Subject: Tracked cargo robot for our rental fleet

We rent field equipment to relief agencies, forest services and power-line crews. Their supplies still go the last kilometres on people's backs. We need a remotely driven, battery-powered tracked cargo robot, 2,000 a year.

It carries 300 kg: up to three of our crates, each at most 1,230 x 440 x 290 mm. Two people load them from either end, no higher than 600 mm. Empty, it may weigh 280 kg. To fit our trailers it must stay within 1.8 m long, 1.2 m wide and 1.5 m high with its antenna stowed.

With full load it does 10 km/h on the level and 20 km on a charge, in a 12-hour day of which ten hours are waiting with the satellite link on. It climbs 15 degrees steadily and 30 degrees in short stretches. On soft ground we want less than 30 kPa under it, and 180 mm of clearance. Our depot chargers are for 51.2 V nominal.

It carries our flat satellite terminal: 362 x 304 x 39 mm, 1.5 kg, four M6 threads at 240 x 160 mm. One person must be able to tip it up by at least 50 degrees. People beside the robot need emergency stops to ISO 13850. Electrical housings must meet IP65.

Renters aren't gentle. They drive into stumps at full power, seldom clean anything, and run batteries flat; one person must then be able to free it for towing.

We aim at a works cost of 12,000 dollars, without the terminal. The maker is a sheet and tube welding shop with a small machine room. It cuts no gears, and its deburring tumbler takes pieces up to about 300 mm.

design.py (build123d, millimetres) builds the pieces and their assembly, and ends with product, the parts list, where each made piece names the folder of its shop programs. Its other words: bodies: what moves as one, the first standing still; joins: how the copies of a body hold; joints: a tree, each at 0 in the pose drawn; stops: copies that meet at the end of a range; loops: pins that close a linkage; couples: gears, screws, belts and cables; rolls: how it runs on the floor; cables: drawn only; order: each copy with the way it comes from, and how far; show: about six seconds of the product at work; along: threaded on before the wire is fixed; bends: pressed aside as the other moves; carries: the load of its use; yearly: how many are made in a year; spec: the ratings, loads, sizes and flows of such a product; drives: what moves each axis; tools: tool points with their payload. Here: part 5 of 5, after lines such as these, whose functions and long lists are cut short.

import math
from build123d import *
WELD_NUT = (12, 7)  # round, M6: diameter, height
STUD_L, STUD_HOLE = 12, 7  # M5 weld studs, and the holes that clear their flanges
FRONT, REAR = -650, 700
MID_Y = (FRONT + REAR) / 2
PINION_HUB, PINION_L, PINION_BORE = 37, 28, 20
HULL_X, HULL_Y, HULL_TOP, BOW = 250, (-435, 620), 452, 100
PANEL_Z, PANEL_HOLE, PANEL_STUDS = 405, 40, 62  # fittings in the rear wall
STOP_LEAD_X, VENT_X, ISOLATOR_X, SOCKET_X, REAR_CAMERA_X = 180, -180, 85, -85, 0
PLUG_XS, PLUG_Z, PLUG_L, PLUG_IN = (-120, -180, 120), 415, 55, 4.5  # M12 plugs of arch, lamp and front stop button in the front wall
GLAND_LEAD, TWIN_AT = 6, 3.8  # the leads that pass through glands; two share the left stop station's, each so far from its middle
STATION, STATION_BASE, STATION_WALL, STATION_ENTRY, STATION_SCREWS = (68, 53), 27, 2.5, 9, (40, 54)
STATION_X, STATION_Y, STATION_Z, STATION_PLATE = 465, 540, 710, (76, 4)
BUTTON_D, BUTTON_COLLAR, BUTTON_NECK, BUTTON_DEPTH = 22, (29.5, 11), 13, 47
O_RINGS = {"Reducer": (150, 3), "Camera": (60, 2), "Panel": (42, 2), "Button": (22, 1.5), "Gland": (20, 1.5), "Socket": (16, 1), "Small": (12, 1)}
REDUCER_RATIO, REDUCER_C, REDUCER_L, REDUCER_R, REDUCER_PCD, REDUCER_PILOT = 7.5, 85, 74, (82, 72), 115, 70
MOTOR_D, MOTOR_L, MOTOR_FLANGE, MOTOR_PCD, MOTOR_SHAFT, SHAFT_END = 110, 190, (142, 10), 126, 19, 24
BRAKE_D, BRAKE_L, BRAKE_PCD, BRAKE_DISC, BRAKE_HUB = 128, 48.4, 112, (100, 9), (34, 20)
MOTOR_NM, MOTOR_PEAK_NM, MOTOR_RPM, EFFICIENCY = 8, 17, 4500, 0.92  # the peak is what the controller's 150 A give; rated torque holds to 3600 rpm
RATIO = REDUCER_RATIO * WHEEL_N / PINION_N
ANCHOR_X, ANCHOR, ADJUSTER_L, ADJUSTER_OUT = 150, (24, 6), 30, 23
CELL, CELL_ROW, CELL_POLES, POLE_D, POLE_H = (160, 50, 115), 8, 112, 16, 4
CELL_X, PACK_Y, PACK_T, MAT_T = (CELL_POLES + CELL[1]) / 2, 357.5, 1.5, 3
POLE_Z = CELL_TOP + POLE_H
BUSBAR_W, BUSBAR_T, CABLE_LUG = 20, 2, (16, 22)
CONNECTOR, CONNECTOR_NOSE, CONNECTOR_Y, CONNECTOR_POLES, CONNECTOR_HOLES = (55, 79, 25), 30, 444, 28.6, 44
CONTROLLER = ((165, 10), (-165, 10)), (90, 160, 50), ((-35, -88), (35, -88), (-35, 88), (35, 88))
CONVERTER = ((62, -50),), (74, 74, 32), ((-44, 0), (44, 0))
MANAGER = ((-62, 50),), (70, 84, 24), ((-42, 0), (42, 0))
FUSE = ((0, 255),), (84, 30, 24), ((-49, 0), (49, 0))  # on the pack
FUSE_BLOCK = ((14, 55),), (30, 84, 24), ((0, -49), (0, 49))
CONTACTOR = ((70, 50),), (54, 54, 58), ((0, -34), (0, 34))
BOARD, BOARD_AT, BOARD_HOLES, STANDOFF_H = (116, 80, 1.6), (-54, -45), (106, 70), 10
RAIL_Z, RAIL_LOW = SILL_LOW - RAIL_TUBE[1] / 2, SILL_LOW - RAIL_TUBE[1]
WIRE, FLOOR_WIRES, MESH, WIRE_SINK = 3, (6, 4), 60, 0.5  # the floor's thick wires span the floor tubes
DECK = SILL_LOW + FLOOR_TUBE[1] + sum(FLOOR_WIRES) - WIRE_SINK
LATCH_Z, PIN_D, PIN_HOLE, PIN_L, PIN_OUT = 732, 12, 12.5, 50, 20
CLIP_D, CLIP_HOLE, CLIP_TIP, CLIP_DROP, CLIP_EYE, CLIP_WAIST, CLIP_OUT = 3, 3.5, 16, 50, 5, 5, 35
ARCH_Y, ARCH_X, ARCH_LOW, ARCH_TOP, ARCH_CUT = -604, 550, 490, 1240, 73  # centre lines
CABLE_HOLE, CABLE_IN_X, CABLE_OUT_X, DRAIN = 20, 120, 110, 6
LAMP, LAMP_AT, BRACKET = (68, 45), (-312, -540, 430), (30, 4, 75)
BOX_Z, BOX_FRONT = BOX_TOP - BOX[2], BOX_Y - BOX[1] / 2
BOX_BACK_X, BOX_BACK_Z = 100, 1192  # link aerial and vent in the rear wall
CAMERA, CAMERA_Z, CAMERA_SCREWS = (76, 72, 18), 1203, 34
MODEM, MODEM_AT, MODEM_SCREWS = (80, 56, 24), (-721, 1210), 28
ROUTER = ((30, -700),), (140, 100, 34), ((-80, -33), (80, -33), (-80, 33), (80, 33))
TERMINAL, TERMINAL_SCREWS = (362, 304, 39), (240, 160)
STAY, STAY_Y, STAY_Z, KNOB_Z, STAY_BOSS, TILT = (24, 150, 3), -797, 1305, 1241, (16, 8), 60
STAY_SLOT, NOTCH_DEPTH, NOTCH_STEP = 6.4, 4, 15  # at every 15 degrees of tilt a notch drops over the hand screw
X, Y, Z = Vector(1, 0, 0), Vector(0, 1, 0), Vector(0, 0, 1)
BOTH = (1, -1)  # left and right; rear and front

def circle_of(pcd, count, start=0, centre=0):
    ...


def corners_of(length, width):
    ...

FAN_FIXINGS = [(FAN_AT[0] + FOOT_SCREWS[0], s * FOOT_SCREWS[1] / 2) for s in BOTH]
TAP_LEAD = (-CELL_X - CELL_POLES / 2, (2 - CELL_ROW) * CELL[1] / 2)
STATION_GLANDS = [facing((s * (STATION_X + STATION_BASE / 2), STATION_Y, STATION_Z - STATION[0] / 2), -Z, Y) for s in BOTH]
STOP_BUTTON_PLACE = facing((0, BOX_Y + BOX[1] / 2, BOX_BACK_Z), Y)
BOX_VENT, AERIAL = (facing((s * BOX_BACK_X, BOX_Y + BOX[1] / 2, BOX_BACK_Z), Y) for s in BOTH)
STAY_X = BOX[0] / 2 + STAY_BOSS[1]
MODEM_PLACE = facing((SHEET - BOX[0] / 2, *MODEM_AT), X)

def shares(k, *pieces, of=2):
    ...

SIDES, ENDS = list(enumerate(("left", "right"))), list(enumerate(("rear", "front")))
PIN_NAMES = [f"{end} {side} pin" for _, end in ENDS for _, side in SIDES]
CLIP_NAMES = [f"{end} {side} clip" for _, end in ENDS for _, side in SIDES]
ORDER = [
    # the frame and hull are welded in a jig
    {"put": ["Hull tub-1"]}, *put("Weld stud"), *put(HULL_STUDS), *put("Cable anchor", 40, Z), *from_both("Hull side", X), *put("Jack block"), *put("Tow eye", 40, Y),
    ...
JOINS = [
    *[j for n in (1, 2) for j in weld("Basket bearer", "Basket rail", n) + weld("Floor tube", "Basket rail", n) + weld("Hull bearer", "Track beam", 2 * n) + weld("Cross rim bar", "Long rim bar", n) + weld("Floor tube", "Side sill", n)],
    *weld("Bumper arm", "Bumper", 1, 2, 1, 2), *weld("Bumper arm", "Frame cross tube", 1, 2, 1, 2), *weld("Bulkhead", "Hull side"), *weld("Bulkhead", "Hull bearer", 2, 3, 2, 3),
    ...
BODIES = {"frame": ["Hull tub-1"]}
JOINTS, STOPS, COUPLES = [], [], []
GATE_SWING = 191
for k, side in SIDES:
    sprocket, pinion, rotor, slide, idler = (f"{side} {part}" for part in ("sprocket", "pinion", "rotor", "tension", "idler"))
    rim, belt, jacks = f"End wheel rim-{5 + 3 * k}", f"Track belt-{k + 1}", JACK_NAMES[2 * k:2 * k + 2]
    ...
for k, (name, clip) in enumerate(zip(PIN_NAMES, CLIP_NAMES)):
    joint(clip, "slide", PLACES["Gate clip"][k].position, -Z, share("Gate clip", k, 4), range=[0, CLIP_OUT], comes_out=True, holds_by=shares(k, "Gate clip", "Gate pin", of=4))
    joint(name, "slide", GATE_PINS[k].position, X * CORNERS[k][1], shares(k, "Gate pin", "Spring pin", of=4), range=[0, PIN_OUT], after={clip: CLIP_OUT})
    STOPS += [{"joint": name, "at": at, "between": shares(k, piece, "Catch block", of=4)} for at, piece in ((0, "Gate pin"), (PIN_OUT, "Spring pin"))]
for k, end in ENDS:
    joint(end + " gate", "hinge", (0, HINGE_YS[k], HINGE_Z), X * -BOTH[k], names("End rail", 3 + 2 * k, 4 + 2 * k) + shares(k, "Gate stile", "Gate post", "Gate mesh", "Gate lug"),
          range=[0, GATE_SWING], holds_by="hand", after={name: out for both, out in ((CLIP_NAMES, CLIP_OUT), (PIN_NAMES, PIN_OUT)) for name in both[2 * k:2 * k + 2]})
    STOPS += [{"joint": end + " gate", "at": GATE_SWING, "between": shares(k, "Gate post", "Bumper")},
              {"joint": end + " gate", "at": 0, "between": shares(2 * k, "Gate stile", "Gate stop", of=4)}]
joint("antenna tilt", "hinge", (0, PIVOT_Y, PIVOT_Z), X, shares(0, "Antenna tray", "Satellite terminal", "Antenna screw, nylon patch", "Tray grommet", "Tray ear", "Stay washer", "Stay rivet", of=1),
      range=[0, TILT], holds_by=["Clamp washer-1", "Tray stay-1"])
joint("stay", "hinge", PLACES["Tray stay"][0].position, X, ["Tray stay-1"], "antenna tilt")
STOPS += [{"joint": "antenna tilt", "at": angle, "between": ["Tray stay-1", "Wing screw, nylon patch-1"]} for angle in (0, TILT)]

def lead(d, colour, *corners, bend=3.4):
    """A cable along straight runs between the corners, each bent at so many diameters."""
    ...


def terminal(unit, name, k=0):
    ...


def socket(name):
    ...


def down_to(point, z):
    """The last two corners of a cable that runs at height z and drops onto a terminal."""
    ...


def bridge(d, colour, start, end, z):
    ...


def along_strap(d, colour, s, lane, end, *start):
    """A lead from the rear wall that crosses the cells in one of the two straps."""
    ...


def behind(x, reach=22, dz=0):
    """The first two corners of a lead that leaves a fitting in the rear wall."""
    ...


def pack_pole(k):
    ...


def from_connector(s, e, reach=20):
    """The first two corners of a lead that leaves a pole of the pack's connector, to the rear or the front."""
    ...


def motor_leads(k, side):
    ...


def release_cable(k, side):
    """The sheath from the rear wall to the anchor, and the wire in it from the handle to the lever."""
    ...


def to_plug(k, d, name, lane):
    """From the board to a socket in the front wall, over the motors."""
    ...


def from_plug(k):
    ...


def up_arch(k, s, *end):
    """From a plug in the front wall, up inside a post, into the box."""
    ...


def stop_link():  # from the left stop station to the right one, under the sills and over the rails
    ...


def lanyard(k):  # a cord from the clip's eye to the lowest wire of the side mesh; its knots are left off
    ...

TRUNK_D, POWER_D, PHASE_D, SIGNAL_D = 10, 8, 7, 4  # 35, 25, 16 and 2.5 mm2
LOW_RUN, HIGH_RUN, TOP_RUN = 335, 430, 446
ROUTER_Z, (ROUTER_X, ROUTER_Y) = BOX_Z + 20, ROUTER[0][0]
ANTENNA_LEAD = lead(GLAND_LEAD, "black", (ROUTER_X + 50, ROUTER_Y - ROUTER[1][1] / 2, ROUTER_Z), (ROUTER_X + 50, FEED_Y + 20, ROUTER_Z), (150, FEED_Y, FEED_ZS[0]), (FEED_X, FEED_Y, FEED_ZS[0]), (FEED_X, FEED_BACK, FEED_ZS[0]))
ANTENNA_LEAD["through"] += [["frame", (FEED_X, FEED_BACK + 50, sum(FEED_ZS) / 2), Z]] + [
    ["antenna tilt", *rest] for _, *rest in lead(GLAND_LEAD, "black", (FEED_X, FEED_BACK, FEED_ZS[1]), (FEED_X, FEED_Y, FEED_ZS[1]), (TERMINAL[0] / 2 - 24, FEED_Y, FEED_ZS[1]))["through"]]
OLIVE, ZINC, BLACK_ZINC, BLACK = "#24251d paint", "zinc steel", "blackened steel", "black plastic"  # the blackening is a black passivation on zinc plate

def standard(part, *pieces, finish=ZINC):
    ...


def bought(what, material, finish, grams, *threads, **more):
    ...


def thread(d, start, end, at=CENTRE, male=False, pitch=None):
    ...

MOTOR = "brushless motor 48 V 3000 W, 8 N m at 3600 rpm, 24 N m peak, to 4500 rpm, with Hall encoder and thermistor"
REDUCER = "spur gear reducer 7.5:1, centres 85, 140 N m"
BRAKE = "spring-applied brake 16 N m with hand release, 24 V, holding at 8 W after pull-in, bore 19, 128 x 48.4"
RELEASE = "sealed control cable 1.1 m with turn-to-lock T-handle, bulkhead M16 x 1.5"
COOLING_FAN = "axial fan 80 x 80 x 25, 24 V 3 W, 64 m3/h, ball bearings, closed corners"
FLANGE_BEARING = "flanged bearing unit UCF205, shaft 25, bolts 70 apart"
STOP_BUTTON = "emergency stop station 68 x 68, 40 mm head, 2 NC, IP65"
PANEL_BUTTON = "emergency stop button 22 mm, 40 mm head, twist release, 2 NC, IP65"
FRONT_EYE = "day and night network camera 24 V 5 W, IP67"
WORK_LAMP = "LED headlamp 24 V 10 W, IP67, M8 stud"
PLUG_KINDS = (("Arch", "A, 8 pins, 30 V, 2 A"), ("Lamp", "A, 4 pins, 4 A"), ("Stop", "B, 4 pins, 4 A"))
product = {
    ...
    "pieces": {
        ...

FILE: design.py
        **standard("ISO4762 M8x25", "Motor screw, thread lock"),
        **standard("ISO4017 M6x40", "Pivot bolt"),
        **standard("ISO4017 M8x65", "Hinge bolt"),
        **standard("ISO4017 M10x20", "Reducer bolt, thread lock"),
        **standard("ISO4017 M10x25", "Flange bearing bolt, thread lock"),
        **standard("ISO4017 M10x30", "Shaft bolt, thread lock"),
        **standard("ISO4017 M10x60", "Arch bolt", "Mount bolt, thread lock"),
        **standard("ISO4017 M10x80", "Brace bolt"),
        **standard("ISO4017 M12x25", "Axle bolt, thread lock", finish=BLACK_ZINC),
        **standard("ISO4017 M12x35", "Idler bolt, thread lock", finish=BLACK_ZINC),
        **standard("ISO4017 M16x70", "Tension screw", finish=BLACK_ZINC),
        **standard("ISO4026 M6x8", "Pinion set screw, thread lock"),
        **standard("ISO4026 M8x10", "Hub set screw, thread lock"),
        **standard("ISO4017 M8x60", "Chain jack screw"),
        **standard("ISO4035 M8", "Chain jack lock nut"),
        **standard("ISO4035 M16", "Tension lock nut", finish=BLACK_ZINC),
        **standard("ISO7040 M6", "Pivot nut"),
        **standard("ISO7040 M8", "Hinge nut", "Lamp nut"),
        **standard("ISO7040 M10", "Arch nut"),
        **standard("ISO7089 M5", "Stay washer"),
        **standard("ISO7089 M6", "Clamp washer"),
        "Axle washer": bought("clamping washer M12, DIN 6340, 350 HV", "steel", BLACK_ZINC, 33),
        **{name + " O-ring": {"bought": f"ORING {bore}x{cord}", "material": "rubber EPDM", "finish": "black rubber"} for name, (bore, cord) in O_RINGS.items()},
        **standard("CLINCH M6", "Clinch nut"),
        **standard("RIVET 5x6", "Stay rivet"),
        **{name: bought("self-locking flange nut M5, DIN 6927", "steel", ZINC, 2.1, thread(5, 0, 5)) for name in ("Cleat nut", "Panel nut")},
        **{name: bought("self-locking flange nut M8, DIN 6927", "steel", ZINC, 7, thread(8, 0, 8)) for name in ("Plate nut", "Pack nut", "Chain case nut")},
        **{name: bought("large washer M10, ISO 7093", "steel", ZINC, 12) for name in ("Reducer washer", "Mount washer")},
        **{name + " weld nut": bought("round weld nut M6, 12 x 7", "mild steel S235", OLIVE, 4.8, thread(6, 0, WELD_NUT[1])) for name in ("Lid", "Cover", "Stop", "Hood")},

        "Panel stud": bought("weld stud M5 x 12, ISO 13918 PT, steel 4.8, copper plated", "mild steel S235", "copper plated steel", 1.62, thread(5, 2, STUD_L, male=True)),
        "Weld stud": bought("drawn-arc weld stud M8 x 20, ISO 13918 PD, steel 4.8", "mild steel S235", "steel", 8, thread(8, 4, 20, male=True)),
        "Wing screw, nylon patch": bought("wing screw M6 x 12, DIN 316, black zinc steel", "steel", BLACK_ZINC, 13.5, thread(6, -12, 0, male=True)),
        "Board standoff": bought("hexagon standoff M3 x 10, male and female", "steel", ZINC, 2, thread(3, -6, 0, male=True), thread(3, STANDOFF_H, STANDOFF_H - 6)),
        "Gate clip": bought("long R-clip 3 x 72 for a 12 mm pin, zinc-plated", "spring steel", ZINC, 8, flexible=True),
        "Spring pin": bought("slotted spring pin ISO 8752 3 x 20, heavy duty, stainless", "stainless spring steel 301", "stainless steel", 0.7, flexible=True),
        "Sprocket key": bought("parallel key A 8 x 7 x 100, DIN 6885", "steel C45", "steel", 43),
        "Chain wheel key": bought("parallel key A 8 x 7 x 70, DIN 6885", "steel C45", "steel", 30),
        "Pinion key": bought("parallel key A 6 x 6 x 25, DIN 6885", "steel C45", "steel", 6.7),
        "Motor key": bought("parallel key A 6 x 6 x 20, DIN 6885", "steel C45", "steel", 5.3),
        "Beam plug": bought("ribbed tube plug 30 x 30", "LDPE", BLACK, 4),
        "Rail plug": bought("ribbed tube plug 40 x 25", "LDPE", BLACK, 5),
        "Flange bearing housing": bought(FLANGE_BEARING, "cast iron", "#1c2230 paint", 640),
        "Flange bearing outer ring": bought(FLANGE_BEARING, "bearing steel 100Cr6 with rubber seals", "bright steel", 105),
        "Flange bearing inner ring": bought(FLANGE_BEARING, "bearing steel 100Cr6", "bright steel", 86),
        "Roller chain": bought("roller chain 08B-1, simplex, 76 pitches", "steel", "grey steel", 675),
        "Chain pinion": bought("sprocket 08B-1, 13 teeth, bore 20, keyway 6", "steel C45", "steel", 215,
                               [{"male": False, "d": 6, "pitch": 1, "from": way * PINION_HUB / 2 + Z * PINION_L / 2, "to": way * PINION_BORE / 2 + Z * PINION_L / 2} for way in (X, Y)]),
        "Chain wheel": bought("bolt-on plate sprocket 08B-1, 45 teeth, bore 58, six holes", "steel C45", "blackened steel", 1250),
        "Reducer case": bought(REDUCER, "aluminium A380", "grey paint", 3500, thread(10, 0, -19, circle_of(REDUCER_PCD, 4, 45)), thread(8, -REDUCER_L, 20 - REDUCER_L, circle_of(MOTOR_PCD, 4, 45, -REDUCER_C)),
                               thread(6, -REDUCER_L, 16 - REDUCER_L, FAN_FIXINGS)),
        "Reducer output gear": bought(REDUCER, "case-hardening steel 16MnCr5", "steel", 1850),
        "Reducer input pinion": bought(REDUCER, "case-hardening steel 16MnCr5", "steel", 200),
        "Reducer output bearing": bought(REDUCER, "bearing steel 100Cr6", "bright steel", 128),
        "Reducer input bearing": bought(REDUCER, "bearing steel 100Cr6", "bright steel", 26),
        "Reducer shaft seal": bought(REDUCER, "rubber NBR", "black rubber", 8),
        "Motor housing": bought(MOTOR, "aluminium with a steel brake face", "black paint", 1920, thread(6, -MOTOR_L, 14 - MOTOR_L, circle_of(BRAKE_PCD, 3, 90))),
        "Motor stator": bought(MOTOR, "electrical steel M270-35A", "copper", 4300),
        "Motor rotor": bought(MOTOR, "steel", "steel", 2950),
        "Motor bearing": bought(MOTOR, "bearing steel 100Cr6", "bright steel", 69),
        "Motor Hall encoder": bought(MOTOR, "FR4", "green plastic", 12),
        "Brake body": bought(BRAKE, "mild steel S235", ZINC, 2344),
        "Brake disc": bought(BRAKE, "steel hub, aluminium disc with linings", "black linings", 255),
        "Brake release lever": bought(BRAKE, "mild steel S235", ZINC, 105),
        "Release housing": bought(RELEASE, "brass, nickel plated", "nickel", 75, thread(16, -15, 0, male=True, pitch=1.5)),
        "Release handle": bought(RELEASE, "stainless steel with a PA6 grip", "red plastic", 40),
        "Cable adjuster": bought("cable adjuster M6 x 30 with lock nut", "steel", ZINC, 8, thread(6, ADJUSTER_OUT - ADJUSTER_L, 0, male=True)),
        "Fan frame": bought(COOLING_FAN, "PBT-GF30", BLACK, 55),
        "Fan rotor": bought(COOLING_FAN, "PBT-GF30", BLACK, 30),
        "Battery cell": bought("prismatic LiFePO4 cell 3.2 V 100 Ah", "aluminium in a plastic sleeve", "#2a62b8 plastic", 1980,
                               thread(6, CELL[2] + POLE_H, CELL[2] + POLE_H - 10, [(s * CELL_POLES / 2, 0) for s in BOTH])),
        "Cable tie": bought("cable tie 4.8 x 200, nylon", "PA66", BLACK, 1, flexible=True),
        "Cable lug": bought("crimp ring terminal 35 mm2, M6, angled 90 degrees", "copper", "tin", 12),
        "Motor controller": bought("brushless motor controller 48 V, 80 A, 150 A phase peak, battery current limited to 90 A, field weakening, CAN", "aluminium", "aluminium", 1200),
        "DC converter": bought("DC converter 48 V to 24 V 10 A, fused input", "aluminium", "aluminium", 300),
        "Battery management unit": bought("battery protection BMS 16S 200 A with shunt, thermistors, fused cell taps and CAN", "aluminium", "red paint", 280),
        "Main fuse": bought("bolt-down fuse 200 A 58 V in its holder", "PA6-GF30 V0", BLACK, 90),
        "Fuse block": bought("fuse block 58 V with blade fuses 30 A and 10 A", "PA6-GF30 V0", BLACK, 80),
        "Pack connector": bought("two-pole battery connector SB175, keyed, for 35 mm2", "PC V0", "grey plastic", 150),
        "Contactor": bought("DC contactor 200 A with precharge, coil 24 V 4 W", "PA6-GF30 V0", BLACK, 350),
        "Isolator switch": bought("battery isolator switch 60 V 250 A, IP67", "PA6-GF30 V0", "red plastic", 170),
        "Charge socket": bought("charge socket 60 V 30 A, fused, with cap, IP67", "PA6-GF30 V0", BLACK, 80),
        "Rear camera": bought("flange-mounted rear camera 24 V 2 W, IP67", "aluminium", "black paint", 110),
        "Emergency stop base": bought(STOP_BUTTON, "ABS", "grey plastic", 60,
                                      [{"male": False, "d": 20, "pitch": 1.5, **{end: [0, STATION[0] / 2 - t, STATION_BASE / 2] for end, t in (("from", 0), ("to", STATION_ENTRY))}}]),
        "Emergency stop lid": bought(STOP_BUTTON, "ABS", "yellow plastic", 54),
        "Emergency stop button": bought(STOP_BUTTON, "PA6", "red plastic", 14),
        "Stop button body": bought(PANEL_BUTTON, "PA6", "yellow plastic", 14, thread(BUTTON_D, -BUTTON_NECK, 0, male=True, pitch=1.5)),
        "Stop button head": bought(PANEL_BUTTON, "PA6", "red plastic", 14),
        "Stop button nut": bought(PANEL_BUTTON, "PA6", "grey plastic", 4, thread(BUTTON_D, 0, 6, pitch=1.5)),
        "Stop button contacts": bought(PANEL_BUTTON, "PA6", "grey plastic", 28),
        **{name: bought(f"cable gland M20 x 1.5, {cables}, nylon, IP68", "PA6", BLACK, 13, thread(20, 0, -9, male=True, pitch=1.5))
           for name, cables in (("Station gland", "cable 5 to 9 mm"), ("Twin gland", "seal for two 6 mm cables"))},
        "Vent plug": bought("membrane vent plug M20 x 1.5, IP68", "PA6", BLACK, 8, thread(20, 0, -10, male=True, pitch=1.5)),
        "Vent nut": bought("gland locknut M20 x 1.5", "PA6", BLACK, 2, thread(20, 0, 6, pitch=1.5)),
        "Cable gland": bought("cable gland M12 x 1.5 with O-ring seat, thread 9 long, cable 3.5 to 7, nylon, IP68", "PA6", BLACK, 4, thread(12, 0, -9, male=True, pitch=1.5)),
        "Gland nut": bought("gland locknut M12 x 1.5", "PA6", BLACK, 1, thread(12, 0, 5, pitch=1.5)),
        **{name + " socket": bought(f"circular connector M12 {pins}, panel, front mount, IP67", "brass, nickel plated", "nickel", 21,
                                    thread(16, -15, 0, male=True, pitch=1.5), thread(12, -5, 4, pitch=1)) for name, pins in PLUG_KINDS},
        **{name + " plug": bought(f"circular cable plug M12 {pins}, straight, IP67", "PA6", BLACK, 23, thread(12, 0, 8.5, male=True, pitch=1)) for name, pins in PLUG_KINDS},
        "Socket nut": bought("connector locknut M16 x 1.5", "brass, nickel plated", "nickel", 2.8, thread(16, 0, 3, pitch=1.5)),
        **{name: bought("cable grommet 20 x 6, 2 mm panel", "rubber EPDM", "black rubber", 2.5, flexible=True) for name in ("Arch grommet", "Tray grommet")},
        **{name: bought(f"welded wire mesh 60 x 60 x {wire}, panel cut to size", "mild steel S235", OLIVE, grams)
           for name, wire, grams in (("Floor mesh", "{} / {}".format(*FLOOR_WIRES), 6250), ("Side mesh", WIRE, 222), ("Gate mesh", WIRE, 146))},
        "Headlamp": bought(WORK_LAMP, "aluminium A380", "black paint", 190, thread(8, 0, -16, male=True)),
        "Headlamp lens": bought(WORK_LAMP, "PC", "chrome", 12),
        "Front camera": bought(FRONT_EYE, "aluminium A380", "black paint", 170, thread(4, 0, 9, corners_of(CAMERA_SCREWS, CAMERA_SCREWS))),
        "Camera window": bought(FRONT_EYE, "PC", "#30383f plastic", 5),
        "Camera emitter": bought(FRONT_EYE, "PC", "#c8c8cc plastic", 0.2),
        "Video router": bought("video computer and router 24 V 10 W with tilt sensor and CAN", "aluminium", "grey paint", 480),
        "Link aerial": bought("screw-mount cellular and positioning antenna, 48 x 15, M12, IP67", "ASA", BLACK, 60, thread(12, 0, -10, male=True, pitch=1.5)),
        "Radio modem": bought("backup link modem with position receiver, 24 V 3 W", "aluminium", "grey paint", 140, thread(4, 0, 9, [(s * MODEM_SCREWS / 2, 0) for s in BOTH])),
        "Satellite terminal": bought("flat satellite terminal 24 V 30 W, IP67", "ASA", "#9aa0ae plastic", 1500, thread(6, 0, 12, corners_of(*TERMINAL_SCREWS))),  # its threads are brass inserts
        "Crate": bought("wooden supply crate", "pine", "#3d4938 paint", 16000, prop=True),
        "Deep crate": bought("deep wooden supply crate", "pine", "#36452f paint", 17000, prop=True)},
    "bodies": BODIES,
    "joins": JOINS,
    "joints": JOINTS,
    "stops": STOPS,
    "couples": COUPLES,
    "bends": [shares(k, "Gate clip", "Gate pin", of=4) for k in range(4)],
    "loops": [{"between": ["stay", "frame"], "type": "slot", "at": [-STAY_X, STAY_Y, KNOB_Z], "axis": X, "along": Z}],
    # a side, with full load: 44 N m on the level, 145 up 15 degrees, 163 to 215 in a pivot turn on soil; 30 degrees ask 271, for a short climb
    # cruising loses about 290 W in the hull, which the fans carry to its 1.7 m2 of skin at some 15 K over the air outside
    "drives": [{"joint": side + " sprocket", "by": shares(k, "Motor stator", "Motor rotor"), "rated": round(MOTOR_NM * RATIO * EFFICIENCY),
                "peak": round(MOTOR_PEAK_NM * RATIO * EFFICIENCY), "speed": round(6 * MOTOR_RPM / RATIO), "brake": True} for k, side in SIDES],
    # the sprockets' rims roll on the belts, and the belts' cleats on the ground
    "rolls": {"along": -Y, "wheels": [[side + " sprocket", f"End wheel rim-{5 + 2 * k}"] for k, side in SIDES]},
    "tools": [{"on": "Floor mesh-1", "at": [0, MID_Y, DECK], "payload_kg": 300}],
    "carries": [{"on": ["Floor mesh-1"], "newtons": 2943}],
    # Rails
    #   51.2 V: 16 cells of 100 Ah; 37 A cruising, 130 A at rated power, 185 A at most, since each controller draws no more than 90 A (peak
    #           torque, 150 A in the phases, is there up to 5 km/h). Plus runs in 35 mm2 by the 200 A fuse on the pack, its connector, the
    #           isolator and the contactor, and in 25 mm2 to each controller; minus returns through the management unit. Phases are 16 mm2.
    #           Behind the isolator, the fuse block feeds the converter (10 A, 2.5 mm2) and the charge socket (30 A, 6 mm2).
    #           Each cell tap has a 1 A fuse at its ring terminal.
    #   24 V:   the converter, 10 A (6 A in use), to the vehicle board, which fuses each branch: stop loop 4 A, arch and rear camera 3 A,
    #           lamp 1 A, fans 1 A.
    #   24 V behind the stop buttons, 2.7 A: both brake coils and the contactor coil. Each button's first contact breaks this rail, its second
    #           the contactor coil's return; the board reads both. The right station's contacts are in series with the left one's.
    #           Pressing any button cuts the drives and closes the brakes.
    #   3.3 V:  made on the vehicle board, 0.1 A.
    # Each motor: its controller, by three phase leads and a cable for Hall encoder and thermistor. Each brake, the contactor and the lamp:
    # a switched output of the board, by two cores. Each fan: a socket of the board. Controllers and management unit: the board's CAN sockets.
    # Lamp, arch and stop buttons are plugged into the hull's walls. The arch cable carries 24 V on doubled pins
    "cables": [
        bridge(TRUNK_D, "red", pack_pole(0), terminal(FUSE, "in"), TOP_RUN),
        lead(TRUNK_D, "red", *from_connector(1, -1), (-8, 305, TOP_RUN), *down_to(terminal(FUSE, "out"), TOP_RUN)),
        lead(TRUNK_D, "black", *from_connector(-1, -1), (-48, 290, HIGH_RUN - 10), *down_to(pack_pole(1), HIGH_RUN - 10)),
        lead(TRUNK_D, "red", *from_connector(1, 1), *behind(ISOLATOR_X - 9, 20)[::-1]),
        along_strap(TRUNK_D, "black", -1, -9.5, terminal(MANAGER, "cells"), *from_connector(-1, 1, 6), (-CONNECTOR_POLES / 2, 560, PANEL_Z - 3), (-9.5 - CELL_X, 560, PANEL_Z - 3)),
        along_strap(TRUNK_D, "red", 1, 9.5, terminal(CONTACTOR, "in"), *behind(ISOLATOR_X + 9)),
        *[bridge(POWER_D, "red", terminal(CONTACTOR, "out"), terminal(CONTROLLER, "plus", k), LOW_RUN + 20) for k in (0, 1)],
        *[bridge(POWER_D, "black", terminal(MANAGER, "load"), terminal(CONTROLLER, "minus", k), LOW_RUN + 35) for k in (0, 1)],
        bridge(POWER_D, "red", terminal(CONTACTOR, "in"), terminal(FUSE_BLOCK, "in"), LOW_RUN + 10),
        bridge(SIGNAL_D, "red", terminal(FUSE_BLOCK, "converter"), terminal(CONVERTER, "plus"), LOW_RUN),
        bridge(SIGNAL_D, "black", terminal(MANAGER, "load"), terminal(CONVERTER, "minus"), LOW_RUN - 15),
        bridge(5, "red", terminal(CONVERTER, "out"), socket("supply"), LOW_RUN - 25),
        bridge(SIGNAL_D, "blue", terminal(CONTACTOR, "coil"), socket("contactor"), LOW_RUN),
        bridge(SIGNAL_D, "green", terminal(MANAGER, "bus"), socket("battery bus"), LOW_RUN - 35),
        *[bridge(SIGNAL_D, "green", terminal(CONTROLLER, "bus", k), socket(side + " bus"), LOW_RUN - 10) for k, side in SIDES],
        *[cable for k, side in SIDES for cable in motor_leads(k, side) + release_cable(k, side)],
        bridge(6, "white", Vector(*TAP_LEAD, POLE_Z + BUSBAR_T) + Y * PACK_Y, terminal(MANAGER, "sense"), PANEL_Z),  # 17 cell taps and two thermistors as one lead
        along_strap(5, "red", 1, -9.5, terminal(FUSE_BLOCK, "charge"), *behind(SOCKET_X + 8, 18, 10), (CELL_X - 9.5, 545, PANEL_Z + 10)),
        along_strap(5, "black", -1, -9.5, terminal(MANAGER, "charge"), *behind(SOCKET_X - 8)),
        along_strap(SIGNAL_D, "grey", -1, 9.5, socket("rear camera"), *behind(REAR_CAMERA_X), (9.5 - CELL_X, 545, PANEL_Z + 12)),
        along_strap(GLAND_LEAD, "yellow", 1, 0, socket("rear stop"), (STOP_LEAD_X, HULL_Y[1] - 15, PANEL_Z), (STOP_LEAD_X, 580, PANEL_Z), (CELL_X, 555, PANEL_Z + 12)),
        stop_link(),
        lead(GLAND_LEAD, "black", STATION_GLANDS[0].position + Y * TWIN_AT + Z * 16, (STATION_GLANDS[0].position.X, STATION_Y + TWIN_AT, RAIL_LOW - 20), (HULL_X + 30, REAR - 30, RAIL_LOW - 30),
             (STOP_LEAD_X + 45, REAR - 8, PANEL_Z), (STOP_LEAD_X, REAR - 8, PANEL_Z), (STOP_LEAD_X, HULL_Y[1] + PLUG_L - PLUG_IN, PANEL_Z)),
        to_plug(0, 6, "arch", -80), to_plug(1, 5, "lamp", -90), to_plug(2, 6, "front stop", 85),
        up_arch(0, -1, (-CABLE_OUT_X, ROUTER_Y, ROUTER_Z), (ROUTER_X - ROUTER[1][0] / 2, ROUTER_Y, ROUTER_Z)),
        up_arch(2, 1, (0, ARCH_Y - 50, BOX_BACK_Z + 20), (0, ARCH_Y - 15, BOX_BACK_Z), STOP_BUTTON_PLACE.position - Y * BUTTON_DEPTH),
        lead(5, "black", *from_plug(1), (LAMP_AT[0], -505, LAMP_AT[2] - 20), Vector(LAMP_AT) - Z * 20),
        lead(SIGNAL_D, "black", (MODEM_PLACE * Pos(MODEM[0] / 2, -18, MODEM[2] / 2)).position, (-166, -650, BOX_BACK_Z), (-BOX_BACK_X, -600, BOX_BACK_Z), AERIAL.position - Y * 10),
        lead(5, "black", (0, ROUTER_Y - ROUTER[1][1] / 2, ROUTER_Z), (0, BOX_FRONT + 75, ROUTER_Z), (0, BOX_FRONT + 35, CAMERA_Z), (0, BOX_FRONT + 10, CAMERA_Z)),
        lead(SIGNAL_D, "black", (MODEM_PLACE * Pos(0, 0, MODEM[2])).position, (-125, *MODEM_AT), (-75, MODEM_AT[0], ROUTER_Z), (ROUTER_X - ROUTER[1][0] / 2, MODEM_AT[0], ROUTER_Z)),
        ANTENNA_LEAD,
        *[lanyard(k) for k in range(4)]],
    "order": ORDER,
    "show": [{"light": True, "seconds": 0.3}, {"move": {"roll": 1000}, "seconds": 2.5}, {"move": {"antenna tilt": 3 * NOTCH_STEP}, "seconds": 1},
             {"move": {name: CLIP_OUT for name in CLIP_NAMES}, "seconds": 0.4}, {"move": {name: PIN_OUT for name in PIN_NAMES}, "seconds": 0.4}, {"move": {"front gate": GATE_SWING, "rear gate": GATE_SWING}, "seconds": 1.7}],
    # watts and run_hours: driving with full load at 10 km/h, for the 20 km of a charge; the motors are rated 3000 W each.
    # A working day of 12 h is these 2 h (3.8 kWh) and 10 h of waiting at 70 W (0.7 kWh), out of the pack's 5.1 kWh.
    "spec": {"grams": 280000, "size": [None, None, 1320], "volts": 51.2, "watts": 1900, "run_hours": 2, "ip": 65, "use": "vehicle, outdoor"},
}
